We keep getting asked for a small dressing mirror by people furnishing attic bedrooms. They sit on the bed to do their shoes, then stand up to check the rest, so one mirror has to serve both. I'd like us to make a slim cheval mirror: a framed glass that swings between two posts on the floor. It should look at home beside the dark polished furniture we already sell. Think 200 a year, selling at about €190, so materials, bought parts and labour have to stay under €80.

With the glass upright it should fit a space 350 mm wide, 310 mm deep and 1,250 mm high. I want at least 780 by 165 mm of glass showing. One person carries it up the stairs in one hand, so 5 kg at most. It should tilt at least 20 degrees back and 10 forward, and stay at any angle in between with nothing but fingers to set it. It mustn't tip over on a 10 degree slope, whichever way it faces. Someone will lean a hand on top of the frame, say 200 N straight down, and nothing may break. Between moving and fixed parts, leave either less than 6 mm or more than 20 mm, so that no finger gets caught. If the glass breaks, the pieces must stay put, and the owner should be able to have a new one fitted.

We have the usual furniture workshop: saws, planer, spindle moulder, lathe, CNC router, presses and a spray booth. Local firms do casting, pressing, turning, milling, laser cutting, bending, welding and plating for us, and there's a glass merchant and the normal hardware catalogues.

**Design reasoning**

**What stands and what swings**

The glass sets the size. I show 884 by 188 mm inside a frame 936 by 240 mm with a 26 mm face. The top comes to 1,125 mm and the bottom to 189 mm. I could go up to 1,250 mm, but that adds weight high up.

The pane is 895 × 199 × 3 mm: 0.895 × 0.199 × 0.003 × 2,500 = 1.3 kg. With the wooden frame and a backboard, about 2.5 kg swings. The stand adds about 1.6 kg, which makes 4.1 kg. A 6 mm pane would add another 1.3 kg and take it to 5.4 kg, over the limit. A 4 mm pane would pass, but 3 mm is enough when all four edges are supported.

For the stand I compare a single base board with two separate feet. A board 300 × 300 × 18 mm weighs 0.94 kg and can cup until it rocks. Two feet and a stretcher weigh about half that, and relief under each foot leaves four pads on the floor. I take the feet.

Steel tube would also carry the load, but it needs welding and a second finish beside the polished furniture. Cherry takes a dark stain and lacquer, and we can plane and rout it ourselves.

The combined centre of mass is (2.5 × 658 + 1.6 × 200) / 4.1 = 480 mm up. A 10 degree slope needs 85 mm of foot each way. A hand on a frame stopped at 20 degrees asks for more, as the top is then 162 mm behind the axis. I make the feet 300 mm long, still inside the 310 allowed, so each half is 150 mm and 200 N there tips with 200 × 0.012 = 2.4 N m against 4.1 × 9.81 × 0.15 = 6.0. Feet of 275 mm would leave 4.8 against 5.5, too close. On a slope the mirror tips at about 17 degrees with the glass tilted. Sideways, the feet's outer edges are 150 mm from the middle, which gives 17 degrees.

Each upright is 22 mm thick and 45 mm wide at the foot, tapering to 32 mm. It has a 45 × 10 mm tenon, 28 mm long, in the foot. Two gussets, 65 × 115 × 15 mm, brace it fore and aft. A 50 × 18 mm stretcher holds the two sides square.

The frame's lowest corner swings at 189 mm above the floor and the stretcher's top is at 163 mm, so 26 mm is left for fingers. Beside the frame the gap is 4 mm. The frame's outer edges are square, and they and the uprights' inner edges are eased by only 0.5 mm, so the mouth is 4 + 2 × 0.5 = 5 mm, too small for a finger. A rounded front edge would look softer but open it to 13 mm.

**Where the axis goes**

With the axis at the frame's mid-height, the centre of mass would lie on it, and a loosened frame would not hang upright by itself. With the axis 100 mm above the middle, the weight's moment at 20 degrees would be 2.5 × 9.81 × 0.097 × sin 20° = 0.81 N m, more than half of what the finger-tight knobs below can hold. I put it 20 mm above the middle. The centre of mass then hangs 19 mm below the axis and the moment is only 0.16 N m.

Fore and aft, the rebate's depth does the balancing. At 11 mm deep it puts the pane's middle 9.5 mm from the frame's back, and the axis is 9 mm from it. The backboard behind and the wood in front roughly cancel.

**Holding an angle without undoing the knob**

The simplest clamp is a screw through the upright into the stile, with its knob bearing on the upright. Tilting would then drag on both knobs and tend to unscrew one of them. The clamp force would also pull on threads in wood.

Instead, each side gets a steel bracket on the stile's back with a 9.8 mm trunnion welded into it. The trunnion runs in two flanged nylon bushes in the upright. Outside them sits a washer keyed to two flats on the trunnion, then a disc spring and an M5 thumb screw. All these metal parts turn with the frame. The screw squeezes the upright and its bush flanges between bracket and washer, so the force closes through steel and never loads the wood screws.

I assume 0.3 N m from ordinary fingers. At a friction of 0.15, the thread takes about 0.5 N mm per newton and the spring under the neck 0.15 × 4.6 = 0.7, so the pull is about 250 N. On four flanges, at a friction of 0.2 and a mean radius of 7.2 mm, that holds 4 × 0.2 × 250 × 7.2 = 1.4 N m, against the 0.16 N m needed. A hard 0.7 N m gives about 580 N, or 51 MPa in the screw's 3.8 mm undercut.

The spring is drawn squeezed by 0.3 mm, as after a firm turn. From there a quarter turn back releases 0.2 mm and leaves about 190 N, so the frame moves under a light push but doesn't flop. After a lighter turn, the knob needs to go back less.

**A hand on the frame**

At the middle of the top rail, 200 N gives at most 200 × 240 / 4 = 12 N m. On a section modulus of about 1,650 mm³ that is 7 MPa, easy for cherry. At the rail's end, nearly everything goes to one bracket, about 210 N with the frame's weight. The bracket's upper screw takes it, since the lower slot is open downward. It acts 12.5 mm from the trunnion's shoulder: 2.6 N m on a 5.9 mm spigot, or 130 MPa. A hard clamp's pull adds 21 MPa, against 235 MPa yield. If one toe then takes the whole 210 N, the wood beside the foot's mortise sees about 7 MPa.

**Glass that can come out again**

The pane lies in the rebate on cork blocks, with 1.5 mm of room all round for the wood to move, and laps the front lip by 5.5 mm. It isn't glued. I order it with safety film. A 4 mm plywood backboard carries foam tape, squeezed from 3 to 2 mm, which presses the pane forward. Sixteen screws hold the board. It is notched round the bracket pads, so it comes off while the frame hangs.

**Making 200 a year**

The €80 rules out tooling. A cast or pressed pivot might need a €4,000 tool; over 400 pivots that is €10 each, or a quarter of the budget per mirror. So the bracket is laser-cut from 2 mm sheet and bent once, the trunnion is turned from bar, and the keyed washer is laser-cut. Bushes, disc springs, dowels and screws come from catalogues.

The feet, uprights and gussets are routed, with mortise ends squared where needed. Dowel holes are drilled in a jig. All four frame members share one section, mitred, with a 3 mm key glued across each corner. Wood is stained and lacquered with its glue faces masked. The bracket and trunnion are zinc-plated after welding, and the thumb screw is nickel-plated.

Assembly starts with the gussets on the uprights, then the feet and bushes, then the stretcher between the two sides. The pivots go through from inside and are clamped. The frame is glued, keyed, glazed and closed. Its two upper bracket screws are started, it comes in from the front, and it is lowered until they hang in the brackets' open slots. Then the lower two go in.

**Against the brief**

- Sitting and standing: not shown. The sight lines from both eye heights to shoes and head have to be worked out. If they need more than 20 degrees back, the glass must go higher or the stop further back.
- Space: met, 309.8 mm over the knobs, 300 mm deep, 1,125 mm high, in 350 × 310 × 1,250 mm.
- Glass showing: met, 884 × 188 mm against 780 × 165.
- Mass: met, 4.1 kg against 5.
- Tilt, 20 degrees back and 10 forward: met. The frame turns right over, as there is no stop yet.
- Staying put by finger pressure: met by calculation, 1.4 against 0.16 N m. The frictions are assumed, so to be tested, as is the feel a quarter turn back.
- 10 degree slope: met, about 16 degrees at worst, with the frame swung level.
- 200 N on the frame: missed for a hand off the axis, which turns the frame. Over the axis, stresses are well inside the materials. The screws in the wood and the weld are to be tested.
- Finger gaps, under 6 mm or over 20: met, 26 mm below the frame, and beside it 4 mm, or 5 mm at the mouth. The square edges cost some softness of look.
- Broken glass: film specified, to be tested. Replacement: met, from behind.
- Dark finish: met, stained and lacquered.
- €80: not costed. Materials, bought parts and labour have to be priced before release. Untooled metalwork, one frame section and catalogue parts serve it.

These weak spots are still open. The clamp is only friction: 200 N more than about 7 mm in front of or behind the axis turns the frame, and so does a hand on a tilted one. A person leaning there could fall, so before release the swing needs stops at 20 degrees back and 10 forward that can't trap a finger, tested under a leaning hand. The model doesn't have them. Within the uprights' width a stop would sit about 28 mm from the axis and have to hold 200 × 0.16 = 32 N m. That is 570 N a side, or 350 MPa in the trunnion's spigot, past its yield. A strap from the bottom rail to the stretcher would pull with only about 65 N. Its length and fixings have to be worked out, and so has whether one strap can serve both ways and how its slack hangs without catching a finger or a foot. At 20 degrees the top stands about 12 mm behind the feet, so the mirror needs room from the wall. With a knob far back, the disc spring can drop off centre; a cone on the screw is there to lift it back, which is to be tested against the lacquered wood.

design.py (build123d, millimetres) builds the pieces and their assembly, and ends with product, the parts list, where each made piece names the folder of its shop programs. Its other words: bodies: what moves as one, the first standing still; joins: how the copies of a body hold; joints: a tree, each at 0 in the pose drawn; after: joints that move first; holds_by: the pair that keeps a setting, or hand, or load; order: each copy with the way it comes from, and how far; show: about six seconds of the product at work; comes_out: pulls right out; yearly: how many are made in a year; spec: the ratings, loads, sizes and flows of such a product.

FILE: design.py
"""Cheval floor mirror: a glazed frame that tilts between two braced uprights, clamped by two thumb screws."""

from math import cos, radians, sin, sqrt, tan

from build123d import *


WOOD = "cherry"
HEIGHT, PIVOT_Z = 1125, 677
EASE = 2  # radius of eased edges
GAP_EDGE_R = 0.5  # where frame and uprights pass each other, so that the gap's mouth is too small for a finger
JOINT_PLAY = 0.2

# Foot
FOOT_L, FOOT_H = 300, 40
FOOT_T = 30
TOE_R = 48
RELIEF_L, RELIEF_H, RELIEF_R = 154, 4, 8

# Upright
UPRIGHT_W, UPRIGHT_TOP_W, UPRIGHT_EDGE_R = 45, 32, 3
UPRIGHT_T = 22
UPRIGHT_L, CROWN_R = 664, 14  # shoulder to crown
TENON_T, TENON_L = 10, 28
MORTISE_L, MORTISE_W = UPRIGHT_W + JOINT_PLAY, TENON_T + JOINT_PLAY
GLUE_ROOM = 1  # under tenons and dowels

# Gusset
GUSSET_W, GUSSET_H = 65, 115
GUSSET_T = 15
GUSSET_KNEE, GUSSET_R = (51, 76), 60  # the crown's arc runs into the flank at the knee
DOWEL_D, DOWEL_L, DOWEL_HOLE = 6, 30, 6.1
DOWEL_HEIGHTS = (25, 70)
DOWEL_OUT = 15  # from the upright; further out the gusset stands dry on the foot, free to shrink
DOWEL_DEPTH = DOWEL_L / 2 + GLUE_ROOM

# Stretcher
STRETCHER_H, STRETCHER_T, STRETCHER_Z = 50, 18, 138  # a finger's room under the swinging frame
STUB_W, STUB_T, STUB_L = 42, 8, 15  # its round-edged tenons

# Frame
FRAME_L, FRAME_W, FACE = 936, 240, 26
FRAME_T, BACK = 23, 9  # BACK: from the pivot axis to the frame's back
FRAME_EDGE_R = 1  # beside the glass
REBATE_W, REBATE_D = 7, 11  # this depth balances the glazed frame on the pivot axis
LAND = FACE - REBATE_W
RIM = 5  # stands round the backboard's recess
PAD_L, PAD_R = 60, 6.5  # the back keeps its full height under each bracket
KEY_LEG, KEY_T, KEY_SLOT, KEY_DEPTH = 30, 3, 3.1, 12  # depth: from the back to the key's middle
PIVOT_RISE = PIVOT_Z - (HEIGHT - FRAME_L / 2)  # above the frame's middle

# Glazing
GLASS_T, GLASS_ROOM = 3, 1.5
PANE_L, PANE_W = FRAME_L - 2 * (LAND + GLASS_ROOM), FRAME_W - 2 * (LAND + GLASS_ROOM)
TAPE_W, TAPE_T, SQUEEZE = 6, 3, 1  # foam tape on the backboard presses the pane onto the lip
BOARD_T, BOARD_ROOM = 4, 0.5
RECESS_D = REBATE_D - GLASS_T - (TAPE_T - SQUEEZE)
BLOCK_L, BLOCK_H, BLOCK_SPAN = 30, 4, 0.6  # cork setting blocks, pared to suit the pane; span: of each side's length
SCREW_D, SCREW_HEAD_D, SCREW_HOLE, PILOT_D, PILOT_DEPTH = 3, 6, 3.4, 2.1, 19  # wood screws; depth: from the frame's back
BOARD_SCREW_L, BOARD_SCREW_IN = 16, 11.5  # in from the frame's edge
STILE_ROW, RAIL_ROW = (6, 168), (2, 110)  # count and pitch of the backboard's screws

# Pivot: bracket, trunnion, keyed washer, disc spring and thumb screw all turn with the frame
BRACKET_L, BRACKET_T, BEND_R, BRACKET_CORNER_R = 40, 2, 2, 2
FLAP_W, FRAME_PLAY = 16, 1  # the flap laps the frame's back; play: between the frame and each cheek
BRACKET_SCREW_L, ROUND_HEAD_H, SCREW_SPAN, BRACKET_SCREW_IN = 20, 2.1, 28, LAND / 2  # DIN 7996
BUSH_BORE, BUSH_D, BUSH_L, FLANGE_D, FLANGE_T = 10, 12, 9, 18, 1  # ISO 3547 flanged bush, one in each face
BUSH_HOLE, WELL_D, WELL_DEPTH = 11.9, 19, 5  # the hole is 15/32 in; the well holds flange, keyed washer and spring
TRUNNION_D, SPIGOT_HOLE, FIT, WELD_CHAMFER = 9.8, 6, 0.1, 1.2
FLATS, FLATS_L, KEYED_L, CHAMFER = 8, 3, 2, 0.4  # KEYED_L: how far the flats reach into the keyed washer
WASHER_D, WASHER_T, WASHER_PLAY = 18.5, 3, 0.2
SPRING_D, SPRING_BORE, SPRING_T, SPRING_FREE, SPRING_H = 18, 9.2, 0.7, 1.2, 0.9  # DIN 2093 B 18, free and clamped
THREAD_D, PITCH, THREAD_L, TAP_DEPTH, DRILL_DEPTH = 5, 0.8, 8, 12, 15  # M5
SHANK_L, TIP_CHAMFER, UNDERCUT_D = 12, 0.6, 3.8
GUIDE_D, GUIDE_L = 9, 0.4  # under the neck: the pilot for the DIN 2093 spring's bore
CONE_SLOPE, MOUTH_D = 30, 7  # the pilot's cone lifts a dropped spring back onto it; the trunnion's mouth clears the cone
CONE_L = (GUIDE_D - UNDERCUT_D) / 2 * tan(radians(CONE_SLOPE))
KNOB_D, KNOB_EDGE_R = 18, 1
KNOB_H, NECK_D, NECK_H = 9, 12, 3
DOME_R, COVE_R, COVE_ANGLE = 6, 2.5, 33  # the knob's face: a dome in a hollow ring
SLACKEN, UNSCREW = 90, 4680  # degrees: free to tilt with the spring still pressing; right out

# Across the stand, from its middle
CHEEK = FRAME_W / 2 + FRAME_PLAY + BRACKET_T
INSIDE = CHEEK + FLANGE_T
SIDE = INSIDE + UPRIGHT_T / 2
OUTSIDE = INSIDE + UPRIGHT_T
WASHER_SEAT = OUTSIDE - WELL_DEPTH + FLANGE_T
TRUNNION_L = WASHER_SEAT + KEYED_L - CHEEK

ON_BASE = (Align.CENTER, Align.CENTER, Align.MIN)
HANGING = (Align.CENTER, Align.CENTER, Align.MAX)


def foot_outline():
    toe = sqrt(TOE_R**2 - (TOE_R - FOOT_H) ** 2)
    cove = sqrt(RELIEF_R**2 - (RELIEF_R - RELIEF_H) ** 2)
    with BuildSketch(Plane.XZ) as outline:
        with BuildLine():
            Line((0, FOOT_H), (FOOT_L / 2 - toe, FOOT_H))
            RadiusArc((FOOT_L / 2 - toe, FOOT_H), (FOOT_L / 2, 0), TOE_R)
            Line((FOOT_L / 2, 0), (RELIEF_L / 2, 0))
            RadiusArc((RELIEF_L / 2, 0), (RELIEF_L / 2 - cove, RELIEF_H), -RELIEF_R)
            Line((RELIEF_L / 2 - cove, RELIEF_H), (0, RELIEF_H))
            mirror(about=Plane.YZ)
        make_face()
    return outline.sketch


def make_foot():
    with BuildPart() as foot:
        extrude(foot_outline(), FOOT_T / 2, both=True)
        rims = foot.faces().filter_by(Plane.XZ).edges()
        fillet(rims.filter_by_position(Axis.Z, 2 * RELIEF_H, FOOT_H), EASE)
        top = Plane.XY.offset(FOOT_H)
        with BuildSketch(top):  # mortise, squared to fit the tenon on all four sides
            Rectangle(MORTISE_L, MORTISE_W)
        extrude(amount=-TENON_L - GLUE_ROOM, mode=Mode.SUBTRACT)
        with Locations(top), GridLocations(UPRIGHT_W + 2 * DOWEL_OUT, 0, 2, 1):
            Hole(DOWEL_HOLE / 2, DOWEL_DEPTH)
    return foot.part


def upright_outline():
    with BuildSketch(Plane.XZ) as outline:
        with BuildLine():
            Polyline((0, -TENON_L), (UPRIGHT_W / 2, -TENON_L), (UPRIGHT_W / 2, GUSSET_H),
                     (UPRIGHT_TOP_W / 2, UPRIGHT_L), (0, UPRIGHT_L))
            mirror(about=Plane.YZ)
        make_face()
        fillet(outline.vertices().group_by(Axis.Y)[-1], CROWN_R)
    return outline.sketch


def make_upright():
    """Origin in the middle of the shoulder; +y is the inner face."""
    with BuildPart() as upright:
        extrude(upright_outline(), UPRIGHT_T / 2, both=True)
        for face, radius in ((0, UPRIGHT_EDGE_R), (-1, GAP_EDGE_R)):  # outer, inner
            rim = upright.faces().sort_by(Axis.Y)[face].edges()
            fillet(rim.filter_by_position(Axis.Z, 0, UPRIGHT_L), radius)
        cheek = (UPRIGHT_T - TENON_T) / 2
        with GridLocations(0, TENON_T + cheek, 1, 2):
            Box(UPRIGHT_W, cheek, TENON_L, align=HANGING, mode=Mode.SUBTRACT)
        with BuildSketch(Plane.XZ.offset(-UPRIGHT_T / 2)), Locations((0, STRETCHER_Z - FOOT_H)):
            SlotOverall(STUB_W + JOINT_PLAY, STUB_T + JOINT_PLAY, rotation=90)
        extrude(amount=STUB_L + GLUE_ROOM, mode=Mode.SUBTRACT)
        with Locations(Plane((0, -UPRIGHT_T / 2, PIVOT_Z - FOOT_H), z_dir=(0, -1, 0))):
            CounterBoreHole(BUSH_HOLE / 2, WELL_D / 2, WELL_DEPTH)
        for way in (1, -1):
            with Locations([Plane((way * UPRIGHT_W / 2, 0, z), z_dir=(way, 0, 0)) for z in DOWEL_HEIGHTS]):
                Hole(DOWEL_HOLE / 2, DOWEL_DEPTH)
    return upright.part


def gusset_outline():
    with BuildSketch(Plane.XZ) as outline:
        with BuildLine():
            crown = RadiusArc((0, GUSSET_H), GUSSET_KNEE, GUSSET_R)
            TangentArc(GUSSET_KNEE, (GUSSET_W, 0), tangent=crown % 1)
            Polyline((GUSSET_W, 0), (0, 0), (0, GUSSET_H))
        make_face()
    return outline.sketch


def make_gusset():
    with BuildPart() as gusset:
        extrude(gusset_outline(), GUSSET_T / 2, both=True)
        fillet(gusset.edges().filter_by(GeomType.CIRCLE), EASE)
        with Locations([Plane((0, 0, z), z_dir=(-1, 0, 0)) for z in DOWEL_HEIGHTS]):
            Hole(DOWEL_HOLE / 2, DOWEL_DEPTH)
        with Locations(Plane((DOWEL_OUT, 0, 0), z_dir=(0, 0, -1))):
            Hole(DOWEL_HOLE / 2, DOWEL_DEPTH)
    return gusset.part


def make_stretcher():
    with BuildPart() as stretcher:
        with BuildSketch(Plane.YZ):
            RectangleRounded(STRETCHER_H, STRETCHER_T, EASE)
        extrude(amount=INSIDE, both=True)
        with BuildSketch(Plane.YZ):
            SlotOverall(STUB_W, STUB_T)
        extrude(amount=INSIDE + STUB_L, both=True)
    return stretcher.part


def row(count, pitch):
    return [(pitch * (k - (count - 1) / 2), BOARD_SCREW_IN) for k in range(count)]


def bracket_screws(pivot_x):
    return [(pivot_x + way * SCREW_SPAN / 2, BRACKET_SCREW_IN) for way in (1, -1)]


# The members' places in the frame, whose origin is the middle of its back, with x up
STILE_PLACES = [Rot(0, 0, angle) * Pos(0, -FRAME_W / 2, 0) for angle in (0, 180)]
RAIL_PLACES = [Rot(0, 0, angle) * Pos(0, -FRAME_L / 2, 0) for angle in (90, 270)]
BOARD_SCREWS = [(place * Pos(*spot)).position for places, screws in ((STILE_PLACES, STILE_ROW), (RAIL_PLACES, RAIL_ROW))
                for place in places for spot in row(*screws)]


def back_outline(room=0):
    """The backboard's recess in the frame; with room, the backboard."""
    with BuildSketch() as outline:
        Rectangle(FRAME_L - 2 * (RIM + room), FRAME_W - 2 * (RIM + room))
        with Locations((PIVOT_RISE, 0)), GridLocations(0, FRAME_W, 1, 2):
            Rectangle(PAD_L + 2 * room, 2 * (LAND + room), mode=Mode.SUBTRACT)
        fillet(outline.vertices().filter_by_position(Axis.X, -FRAME_L / 4, FRAME_L / 4), PAD_R)
    return outline.sketch


def frame_member(length, place, pilots):
    """Along x, mitred and slotted at both ends; the outer edge is y = 0, the back z = 0."""
    recess = place.inverse() * back_outline()
    with BuildPart() as member:
        with BuildSketch(Plane.YZ) as section:
            Polygon((0, 0), (LAND, 0), (LAND, REBATE_D), (FACE, REBATE_D), (FACE, FRAME_T), (0, FRAME_T), align=None)
            fillet(section.vertices().sort_by_distance((0, 0, 0))[-1], FRAME_EDGE_R)
            fillet(section.vertices().group_by(Axis.X)[0], GAP_EDGE_R)
        extrude(amount=length / 2, both=True)
        for way in (1, -1):
            split(bisect_by=Plane((way * length / 2, 0, 0), z_dir=(-way, -1, 0)))
        extrude(recess, RECESS_D, mode=Mode.SUBTRACT)
        with Locations((0, 0, KEY_DEPTH)), GridLocations(length, 0, 2, 1):
            Box(KEY_LEG * sqrt(2), KEY_LEG * sqrt(2), KEY_SLOT, rotation=(0, 0, 45), mode=Mode.SUBTRACT)
        with Locations([Plane(spot, z_dir=(0, 0, -1)) for spot in pilots]):
            Hole(PILOT_D / 2, PILOT_DEPTH)
    return member.part


def make_rail():
    return frame_member(FRAME_W, RAIL_PLACES[0], row(*RAIL_ROW))


def make_right_stile():
    return frame_member(FRAME_L, STILE_PLACES[0], row(*STILE_ROW) + bracket_screws(PIVOT_RISE))


def make_left_stile():
    return frame_member(FRAME_L, STILE_PLACES[1], row(*STILE_ROW) + bracket_screws(-PIVOT_RISE))


def make_corner_key():
    """The frame's corner is the origin; the grain runs along x, across the mitre."""
    reach = KEY_LEG / sqrt(2)
    with BuildPart() as key:
        with BuildSketch():
            Polygon((0, 0), (reach, reach), (-reach, reach), align=None)
        extrude(amount=KEY_T / 2, both=True)
    return key.part


def slab(length, width, thickness):
    with BuildPart() as sheet:
        Box(length, width, thickness, align=ON_BASE)
    return sheet.part


def make_mirror_pane():
    return slab(PANE_L, PANE_W, GLASS_T)


def make_backboard():
    """The outside is z = 0."""
    with BuildPart() as board:
        extrude(back_outline(BOARD_ROOM), BOARD_T)
        with Locations([Plane(spot, z_dir=(0, 0, -1)) for spot in BOARD_SCREWS]):
            CounterSinkHole(SCREW_HOLE / 2, SCREW_HEAD_D / 2, counter_sink_angle=90)
    return board.part


def make_setting_block():
    return slab(BLOCK_L, BLOCK_H, GLASS_ROOM)


def make_pivot_bracket():
    """The cheek's friction face is z = 0; the flap hangs down at the frame's back. The frame hooks into its upper slot."""
    edge, heel = FRAME_W / 2 - CHEEK, BACK + BRACKET_T
    with BuildPart() as bracket:
        with BuildSketch(Plane.XZ) as section:
            Polygon((-FLANGE_D / 2, 0), (-FLANGE_D / 2, -BRACKET_T), (BACK, -BRACKET_T), (BACK, edge - FLAP_W),
                    (heel, edge - FLAP_W), (heel, 0), align=None)
            fillet(section.vertices().sort_by_distance((BACK, -BRACKET_T))[0], BEND_R)
            fillet(section.vertices().sort_by_distance((heel, 0))[0], BEND_R + BRACKET_T)
        extrude(amount=BRACKET_L / 2, both=True)
        with BuildSketch(Plane.YZ.offset(BACK)), Locations((0, edge - BRACKET_SCREW_IN)), GridLocations(BRACKET_L, 0, 2, 1):
            SlotCenterToCenter(BRACKET_L - SCREW_SPAN, SCREW_HOLE)
        extrude(amount=BRACKET_T, mode=Mode.SUBTRACT)
        flap = bracket.edges().filter_by(Axis.X).filter_by_position(Axis.Z, edge - 2 * FLAP_W, edge - BEND_R).group_by(Axis.Y)
        fillet(bracket.edges().filter_by(Axis.Z).group_by(Axis.X)[0] + flap[0] + flap[-1], BRACKET_CORNER_R)  # corners and lead-ins
        Hole(SPIGOT_HOLE / 2)
    return bracket.part


def make_trunnion():
    """The shoulder is z = 0; the spigot below it is plug-welded into the bracket."""
    with BuildPart() as trunnion:
        Cylinder(TRUNNION_D / 2, TRUNNION_L, align=ON_BASE)
        chamfer(trunnion.edges().sort_by(Axis.Z)[-1], CHAMFER)
        Cylinder((SPIGOT_HOLE - FIT) / 2, BRACKET_T, align=HANGING)
        chamfer(trunnion.edges().sort_by(Axis.Z)[0], WELD_CHAMFER)
        with Locations((0, 0, TRUNNION_L)):
            CounterSinkHole(THREAD_D / 2, MOUTH_D / 2, TAP_DEPTH, counter_sink_angle=90)
            Hole((THREAD_D - PITCH) / 2, DRILL_DEPTH)
            with GridLocations(0, FLATS + TRUNNION_D, 1, 2):
                Box(TRUNNION_D, TRUNNION_D, FLATS_L, align=HANGING, mode=Mode.SUBTRACT)
    return trunnion.part


def keyed_washer_outline():
    with BuildSketch() as outline:
        Circle(WASHER_D / 2)
        with BuildSketch(mode=Mode.SUBTRACT):
            Circle((TRUNNION_D + WASHER_PLAY) / 2)
            Rectangle(WASHER_D, FLATS + WASHER_PLAY, mode=Mode.INTERSECT)
    return outline.sketch


def make_keyed_washer():
    with BuildPart() as washer:
        extrude(keyed_washer_outline(), WASHER_T)
    return washer.part


def make_disc_spring():
    """As clamped."""
    with BuildPart() as spring:
        with BuildSketch(Plane.XZ):
            Polygon((SPRING_D / 2, 0), (SPRING_D / 2, SPRING_T), (SPRING_BORE / 2, SPRING_H), (SPRING_BORE / 2, SPRING_H - SPRING_T), align=None)
        revolve(axis=Axis.Z)
    return spring.part


def make_bush():
    """The flange, which is a friction face, stands on z = 0; the body points down."""
    with BuildPart() as bush:
        Cylinder(FLANGE_D / 2, FLANGE_T, align=ON_BASE)
        Cylinder(BUSH_D / 2, BUSH_L - FLANGE_T, align=HANGING)
        Hole(BUSH_BORE / 2)
    return bush.part


def cove_centre(angle):
    """Radius and height of the hollow's centre where it touches the dome, at that angle from the axis."""
    reach = DOME_R + COVE_R
    return reach * sin(radians(angle)), KNOB_H - DOME_R + reach * cos(radians(angle))


def make_thumb_screw():
    """The neck bears on z = 0; the shank points down. The rim's knurl is drawn plain"""
    with BuildPart() as screw:
        with BuildSketch(Plane.XZ) as half:
            with BuildLine():
                Polyline((0, KNOB_H), (0, -SHANK_L), (THREAD_D / 2 - TIP_CHAMFER, -SHANK_L),
                         (THREAD_D / 2, TIP_CHAMFER - SHANK_L), (THREAD_D / 2, THREAD_L - SHANK_L),
                         (UNDERCUT_D / 2, THREAD_L - SHANK_L), (UNDERCUT_D / 2, -GUIDE_L - CONE_L),
                         (GUIDE_D / 2, -GUIDE_L), (GUIDE_D / 2, 0), (NECK_D / 2, 0), (NECK_D / 2, NECK_H),
                         (KNOB_D / 2, NECK_H), (KNOB_D / 2, KNOB_H), (cove_centre(COVE_ANGLE)[0], KNOB_H))
                dome = CenterArc((0, KNOB_H - DOME_R), DOME_R, 90, -COVE_ANGLE)
                Line(dome @ 1, (cove_centre(COVE_ANGLE)[0], KNOB_H))
            make_face()
            fillet(half.vertices().group_by(Axis.X)[-1], KNOB_EDGE_R)
            with Locations(cove_centre(COVE_ANGLE)):
                Circle(COVE_R, mode=Mode.SUBTRACT)
        revolve(axis=Axis.Z)
    return screw.part


def wood_screw(length, *head):
    """head: its outline, from the shank to the axis."""
    with BuildPart() as screw:
        with BuildSketch(Plane.XZ):
            Polygon((0, -length), (SCREW_D / 2, 1.2 * SCREW_D - length), *head, align=None)
        revolve(axis=Axis.Z)
    return screw.part


def make_backboard_screw():
    return wood_screw(BOARD_SCREW_L, (SCREW_D / 2, -SCREW_D / 2), (SCREW_HEAD_D / 2, 0), (0, 0))


def make_bracket_screw():
    with BuildPart() as screw:
        Cylinder(SCREW_HEAD_D / 2, ROUND_HEAD_H, align=ON_BASE)
        fillet(screw.edges().sort_by(Axis.Z)[-1], SCREW_D / 2)
        add(wood_screw(BRACKET_SCREW_L, (SCREW_D / 2, 0), (0, 0)))
    return screw.part


def make_dowel():
    with BuildPart() as dowel:
        Cylinder(DOWEL_D / 2, DOWEL_L)  # without its flutes
    return dowel.part


if __name__ == "__main__":
    foot, upright, gusset, dowel = make_foot(), make_upright(), make_gusset(), make_dowel()
    rail, key, block = make_rail(), make_corner_key(), make_setting_block()
    long_tape, short_tape = slab(PANE_L, TAPE_W, TAPE_T), slab(PANE_W - 2 * TAPE_W, TAPE_W, TAPE_T)  # at its free thickness
    board_screw, bracket_screw = make_backboard_screw(), make_bracket_screw()
    bracket, trunnion, bush = make_pivot_bracket(), make_trunnion(), make_bush()
    keyed_washer, disc_spring, thumb_screw = make_keyed_washer(), make_disc_spring(), make_thumb_screw()

    both = [Rot(0, 0, 0), Rot(0, 0, 180)]
    sides = [turn * Pos(0, -SIDE, FOOT_H) for turn in both]  # on top of each foot
    braces = [side * turn * Pos(UPRIGHT_W / 2, 0, 0) for side in sides for turn in both]
    pivots = [Pos(0, 0, PIVOT_Z) * Rot(angle, 0, 0) for angle in (90, -90)]  # z points outward along the axis
    frame = Plane((BACK, 0, PIVOT_Z - PIVOT_RISE), x_dir=(0, 0, 1), z_dir=(-1, 0, 0)).location  # the middle of its back
    stiles, rails = [frame * place for place in STILE_PLACES], [frame * place for place in RAIL_PLACES]
    corners = [place * Pos(x, 0, KEY_DEPTH) * Rot(0, 0, angle) for place in rails for x, angle in ((-FRAME_W / 2, -45), (FRAME_W / 2, 45))]
    blocks = [place * Pos(way * length * BLOCK_SPAN / 2, LAND, REBATE_D - BLOCK_H / 2) * Rot(-90, 0, 0)
              for places, length in ((stiles, PANE_L), (rails, PANE_W)) for place in places for way in (1, -1)]
    tape = Pos(0, LAND + GLASS_ROOM + TAPE_W / 2, RECESS_D)
    board, flip = frame * Pos(0, 0, RECESS_D - BOARD_T), Rot(180, 0, 0)
    hooks = [stile * Pos(*spot, -BRACKET_T) * flip for stile, way in zip(stiles, (1, -1)) for spot in bracket_screws(way * PIVOT_RISE)]

    assembly = Compound(children=[
        *[side * Pos(0, 0, -FOOT_H) * foot for side in sides],  # Foot
        *[side * upright for side in sides],  # Upright
        *[brace * gusset for brace in braces],  # Gusset
        *[brace * Pos(0, 0, z) * Rot(0, 90, 0) * dowel for brace in braces for z in DOWEL_HEIGHTS],  # Dowel
        *[brace * Pos(DOWEL_OUT, 0, 0) * dowel for brace in braces],  # Dowel
        Pos(0, 0, STRETCHER_Z) * Plane.YZ.location * make_stretcher(),  # Stretcher-1
        stiles[0] * make_right_stile(),  # Right stile-1
        stiles[1] * make_left_stile(),  # Left stile-1
        *[place * rail for place in rails],  # Rail
        *[corner * key for corner in corners],  # Corner key
        *[place * block for place in blocks],  # Setting block
        frame * Pos(0, 0, REBATE_D - GLASS_T) * make_mirror_pane(),  # Mirror pane-1
        *[place * tape * long_tape for place in stiles],  # Long cushion
        *[place * tape * short_tape for place in rails],  # Short cushion
        board * make_backboard(),  # Backboard-1
        *[board * Pos(spot) * flip * board_screw for spot in BOARD_SCREWS],  # Backboard screw
        *[pivot * Pos(0, 0, CHEEK) * bracket for pivot in pivots],  # Pivot bracket
        *[place * bracket_screw for place in hooks],  # Bracket screw
        *[pivot * Pos(0, 0, CHEEK) * trunnion for pivot in pivots],  # Trunnion
        *[pivot * seat * bush for pivot in pivots for seat in (Pos(0, 0, INSIDE) * flip, Pos(0, 0, OUTSIDE - WELL_DEPTH))],  # Bush
        *[pivot * Pos(0, 0, WASHER_SEAT) * keyed_washer for pivot in pivots],  # Keyed washer
        *[pivot * Pos(0, 0, WASHER_SEAT + WASHER_T) * disc_spring for pivot in pivots],  # Disc spring
        *[pivot * Pos(0, 0, WASHER_SEAT + WASHER_T + SPRING_H) * thumb_screw for pivot in pivots],  # Thumb screw
    ])


def copies(name, *numbers):
    return [f"{name}-{n}" for n in numbers]


def put(names, way, travel):
    return {"put": names, "from": way, "travel": travel}


def wooden(folder):
    return {"folder": folder, "material": WOOD, "finish": "rosewood"}


def side_steps(n, inward):
    """Gussets onto the upright first, then the foot from below."""
    steps = [{"put": copies("Upright", n)}]
    for g, way in ((2 * n - 1, inward), (2 * n, -inward)):
        steps += [put(copies("Dowel", 2 * g - 1, 2 * g), [way, 0, 0], 30), put(copies("Gusset", g), [way, 0, 0], 30)]
    return steps + [put(copies("Dowel", 7 + 2 * n, 8 + 2 * n), [0, 0, -1], 30), put(copies("Foot", n), [0, 0, -1], 40),
                    put(copies("Bush", 2 * n - 1), [0, inward, 0], 20), put(copies("Bush", 2 * n), [0, -inward, 0], 20)]


def pivot_steps(n, way):
    """The welded pivot goes through the bushes from inside; washer, spring and screw make it fast from outside."""
    welded = [{"put": copies("Pivot bracket", n)}, put(copies("Trunnion", n), [0, way, 0], 10)]
    return [{"group": f"pivot {n}", "steps": welded}, put([f"@pivot {n}"], [0, -way, 0], 30),
            *[put(copies(name, n), [0, way, 0], 20) for name in ("Keyed washer", "Disc spring", "Thumb screw")]]


STILES = ["Right stile-1", "Left stile-1"]
CUSHIONS = copies("Long cushion", 1, 2) + copies("Short cushion", 1, 2)
BACK_SCREWS = copies("Backboard screw", *range(1, len(BOARD_SCREWS) + 1))
UPPER_SCREWS, LOWER_SCREWS = copies("Bracket screw", 1, 4), copies("Bracket screw", 2, 3)
FRAME_STEPS = [
    {"put": STILES[:1]},
    put(["Rail-1"], [0, 0, 1], 40), put(["Rail-2"], [0, 0, -1], 40), put(STILES[1:], [0, 1, 0], 40),
    *[put([f"Corner key-{n}"], [0, y, z], 40) for n, y, z in ((1, -1, 1), (2, 1, 1), (3, 1, -1), (4, -1, -1))],
    put(["Mirror pane-1"], [1, 0, 0], 30), put(copies("Setting block", *range(1, 9)), [1, 0, 0], 30),
]
BACK_STEPS = [{"put": ["Backboard-1"]}, put(CUSHIONS[:2], [-1, 0, 0], 10), put(CUSHIONS[2:], [-1, 0, 0], 10)]

product = {
    "name": "Cheval floor mirror",
    "yearly": 200,
    "pieces": {
        "Foot": wooden("foot"),
        "Upright": wooden("upright"),
        "Gusset": wooden("gusset"),
        "Stretcher": wooden("stretcher"),
        "Right stile": wooden("right_stile"),
        "Left stile": wooden("left_stile"),
        "Rail": wooden("rail"),
        "Corner key": wooden("corner_key"),
        "Backboard": {"folder": "backboard", "material": "plywood", "finish": "rosewood"},  # stained to match
        "Setting block": {"folder": "setting_block", "material": "cork", "finish": "cork"},
        "Pivot bracket": {"folder": "pivot_bracket", "material": "mild steel S235", "finish": "zinc steel"},
        "Trunnion": {"folder": "trunnion", "material": "mild steel S235", "finish": "zinc steel",
                     "threads": [{"male": False, "d": THREAD_D, "pitch": PITCH, "from": [0, 0, TRUNNION_L], "to": [0, 0, TRUNNION_L - TAP_DEPTH]}]},
        "Keyed washer": {"folder": "keyed_washer", "material": "mild steel S235", "finish": "zinc steel"},
        "Thumb screw": {"folder": "thumb_screw", "material": "free-cutting steel 11SMnPb30", "finish": "nickel",
                        "threads": [{"male": True, "d": THREAD_D, "pitch": PITCH, "from": [0, 0, -SHANK_L], "to": [0, 0, THREAD_L - SHANK_L]}]},
        "Mirror pane": {"bought": f"silvered mirror glass {PANE_L:g} x {PANE_W:g} x {GLASS_T}, edges ground, safety film",
                        "material": "glass", "finish": "chrome"},
        "Dowel": {"bought": f"fluted beech dowel {DOWEL_D} x {DOWEL_L}", "material": "beech", "finish": "beech"},
        **{name: {"bought": f"self-adhesive soft polyurethane foam tape {TAPE_W} x {TAPE_T}, 10 kPa, cut to {length:g}", "material": "foam", "finish": "black rubber"}
           for name, length in (("Long cushion", PANE_L), ("Short cushion", PANE_W - 2 * TAPE_W))},
        "Backboard screw": {"bought": f"WOOD {SCREW_D}x{BOARD_SCREW_L}"},
        "Bracket screw": {"bought": f"round-head wood screw DIN 7996 {SCREW_D} x {BRACKET_SCREW_L}", "material": "steel", "finish": "zinc steel",
                          "threads": [{"male": True, "d": SCREW_D, "pitch": -1.35, "from": [0, 0, -BRACKET_T], "to": [0, 0, -BRACKET_SCREW_L]}]},
        "Bush": {"bought": f"nylon flanged bush {BUSH_BORE} x {BUSH_D} x {BUSH_L}, flange {FLANGE_D} x {FLANGE_T}", "material": "PA6", "finish": "black plastic"},
        "Disc spring": {"bought": f"disc spring DIN 2093 B {SPRING_D}, {SPRING_D} x {SPRING_BORE} x {SPRING_T}, free height {SPRING_FREE}",
                        "material": "spring steel", "finish": "blackened steel"},
    },
    "bodies": {
        "stand": ["Foot-1"],
        "frame": [*[name for step in FRAME_STEPS + BACK_STEPS for name in step["put"]], *BACK_SCREWS, *UPPER_SCREWS, *LOWER_SCREWS,
                  *[f"{name}-{n}" for name in ("Pivot bracket", "Trunnion", "Keyed washer", "Disc spring") for n in (1, 2)]],
        "right knob": ["Thumb screw-1"],
        "left knob": ["Thumb screw-2"],
    },
    "joins": [
        *[[f"Upright-{n}", other, "glue"] for n in (1, 2) for other in (f"Foot-{n}", "Stretcher-1")],
        *[[f"Gusset-{g}", f"Upright-{(g + 1) // 2}", "glue"] for g in range(1, 5)],
        *[[f"Dowel-{d}", other, "glue"] for d in range(1, 9) for other in (f"Gusset-{(d + 1) // 2}", f"Upright-{(d + 3) // 4}")],
        *[[f"Dowel-{8 + g}", other, "glue"] for g in range(1, 5) for other in (f"Gusset-{g}", f"Foot-{(g + 1) // 2}")],
        *[[f"Bush-{b}", f"Upright-{(b + 1) // 2}", "press"] for b in range(1, 5)],
        *[[f"Trunnion-{n}", f"Pivot bracket-{n}", "weld"] for n in (1, 2)],  # TIG plug weld on the cheek's inner face, dressed flush
        *[[name, "Backboard-1", "glue"] for name in CUSHIONS],
        *[[name, f"Rail-{n}", "glue"] for name in STILES for n in (1, 2)],
        *[[f"Corner key-{k}", other, "glue"] for k in range(1, 5) for other in (f"Rail-{(k + 1) // 2}", STILES[k in (2, 3)])],
        *[[f"Setting block-{k + 1}", (STILES + copies("Rail", 1, 2))[k // 2], "glue"] for k in range(8)],
    ],
    "joints": [
        {"name": "tilt", "type": "hinge", "on": "stand", "moves": "frame", "at": [0, 0, PIVOT_Z], "axis": [0, 1, 0],
         "after": {"right clamp": SLACKEN, "left clamp": SLACKEN},
         "holds_by": ["Bush-2", "Keyed washer-1"]},  # the other three flanges hold just as much
        *[{"name": f"{hand} clamp", "type": "screw", "on": "frame", "moves": f"{hand} knob", "at": [0, way * OUTSIDE, PIVOT_Z],
           "axis": [0, way, 0], "pitch": PITCH, "range": [0, UNSCREW], "comes_out": True}
          for hand, way in (("right", -1), ("left", 1))],
    ],
    "order": [
        *side_steps(1, 1),
        put(["Stretcher-1"], [0, 1, 0], 30),
        {"group": "left side", "steps": side_steps(2, -1)}, put(["@left side"], [0, 1, 0], 30),
        *pivot_steps(1, -1), *pivot_steps(2, 1),
        {"group": "glazed frame", "steps": [*FRAME_STEPS, {"group": "back", "steps": BACK_STEPS},
                                            *[put(names, [1, 0, 0], 30) for names in (["@back"], BACK_SCREWS, UPPER_SCREWS)]]},
        {"put": ["@glazed frame"], "path": [[0, 0, 12], [-150, 0, 0]]},  # in from the front, and down until its upper screws hang in the slots
        put(LOWER_SCREWS, [1, 0, 0], 30),
    ],
    "show": [
        {"move": {"right clamp": SLACKEN, "left clamp": SLACKEN}, "seconds": 0.8},
        {"move": {"tilt": -15}, "seconds": 1.2},
        {"move": {"tilt": 25}, "seconds": 2},
        {"move": {"right clamp": 0, "left clamp": 0}, "seconds": 0.8},
        {"move": {"tilt": 25}, "seconds": 1.2},
    ],
    "spec": {"size": [FOOT_L, 310, HEIGHT], "grams": 4100,
             "loads": [{"on": "Rail-1", "newtons": 200, "way": [0, 0, -1]},  # a hand leans on the frame
                       {"joint": "right clamp", "newton_metres": 0.7}]},  # fingers at their hardest
}
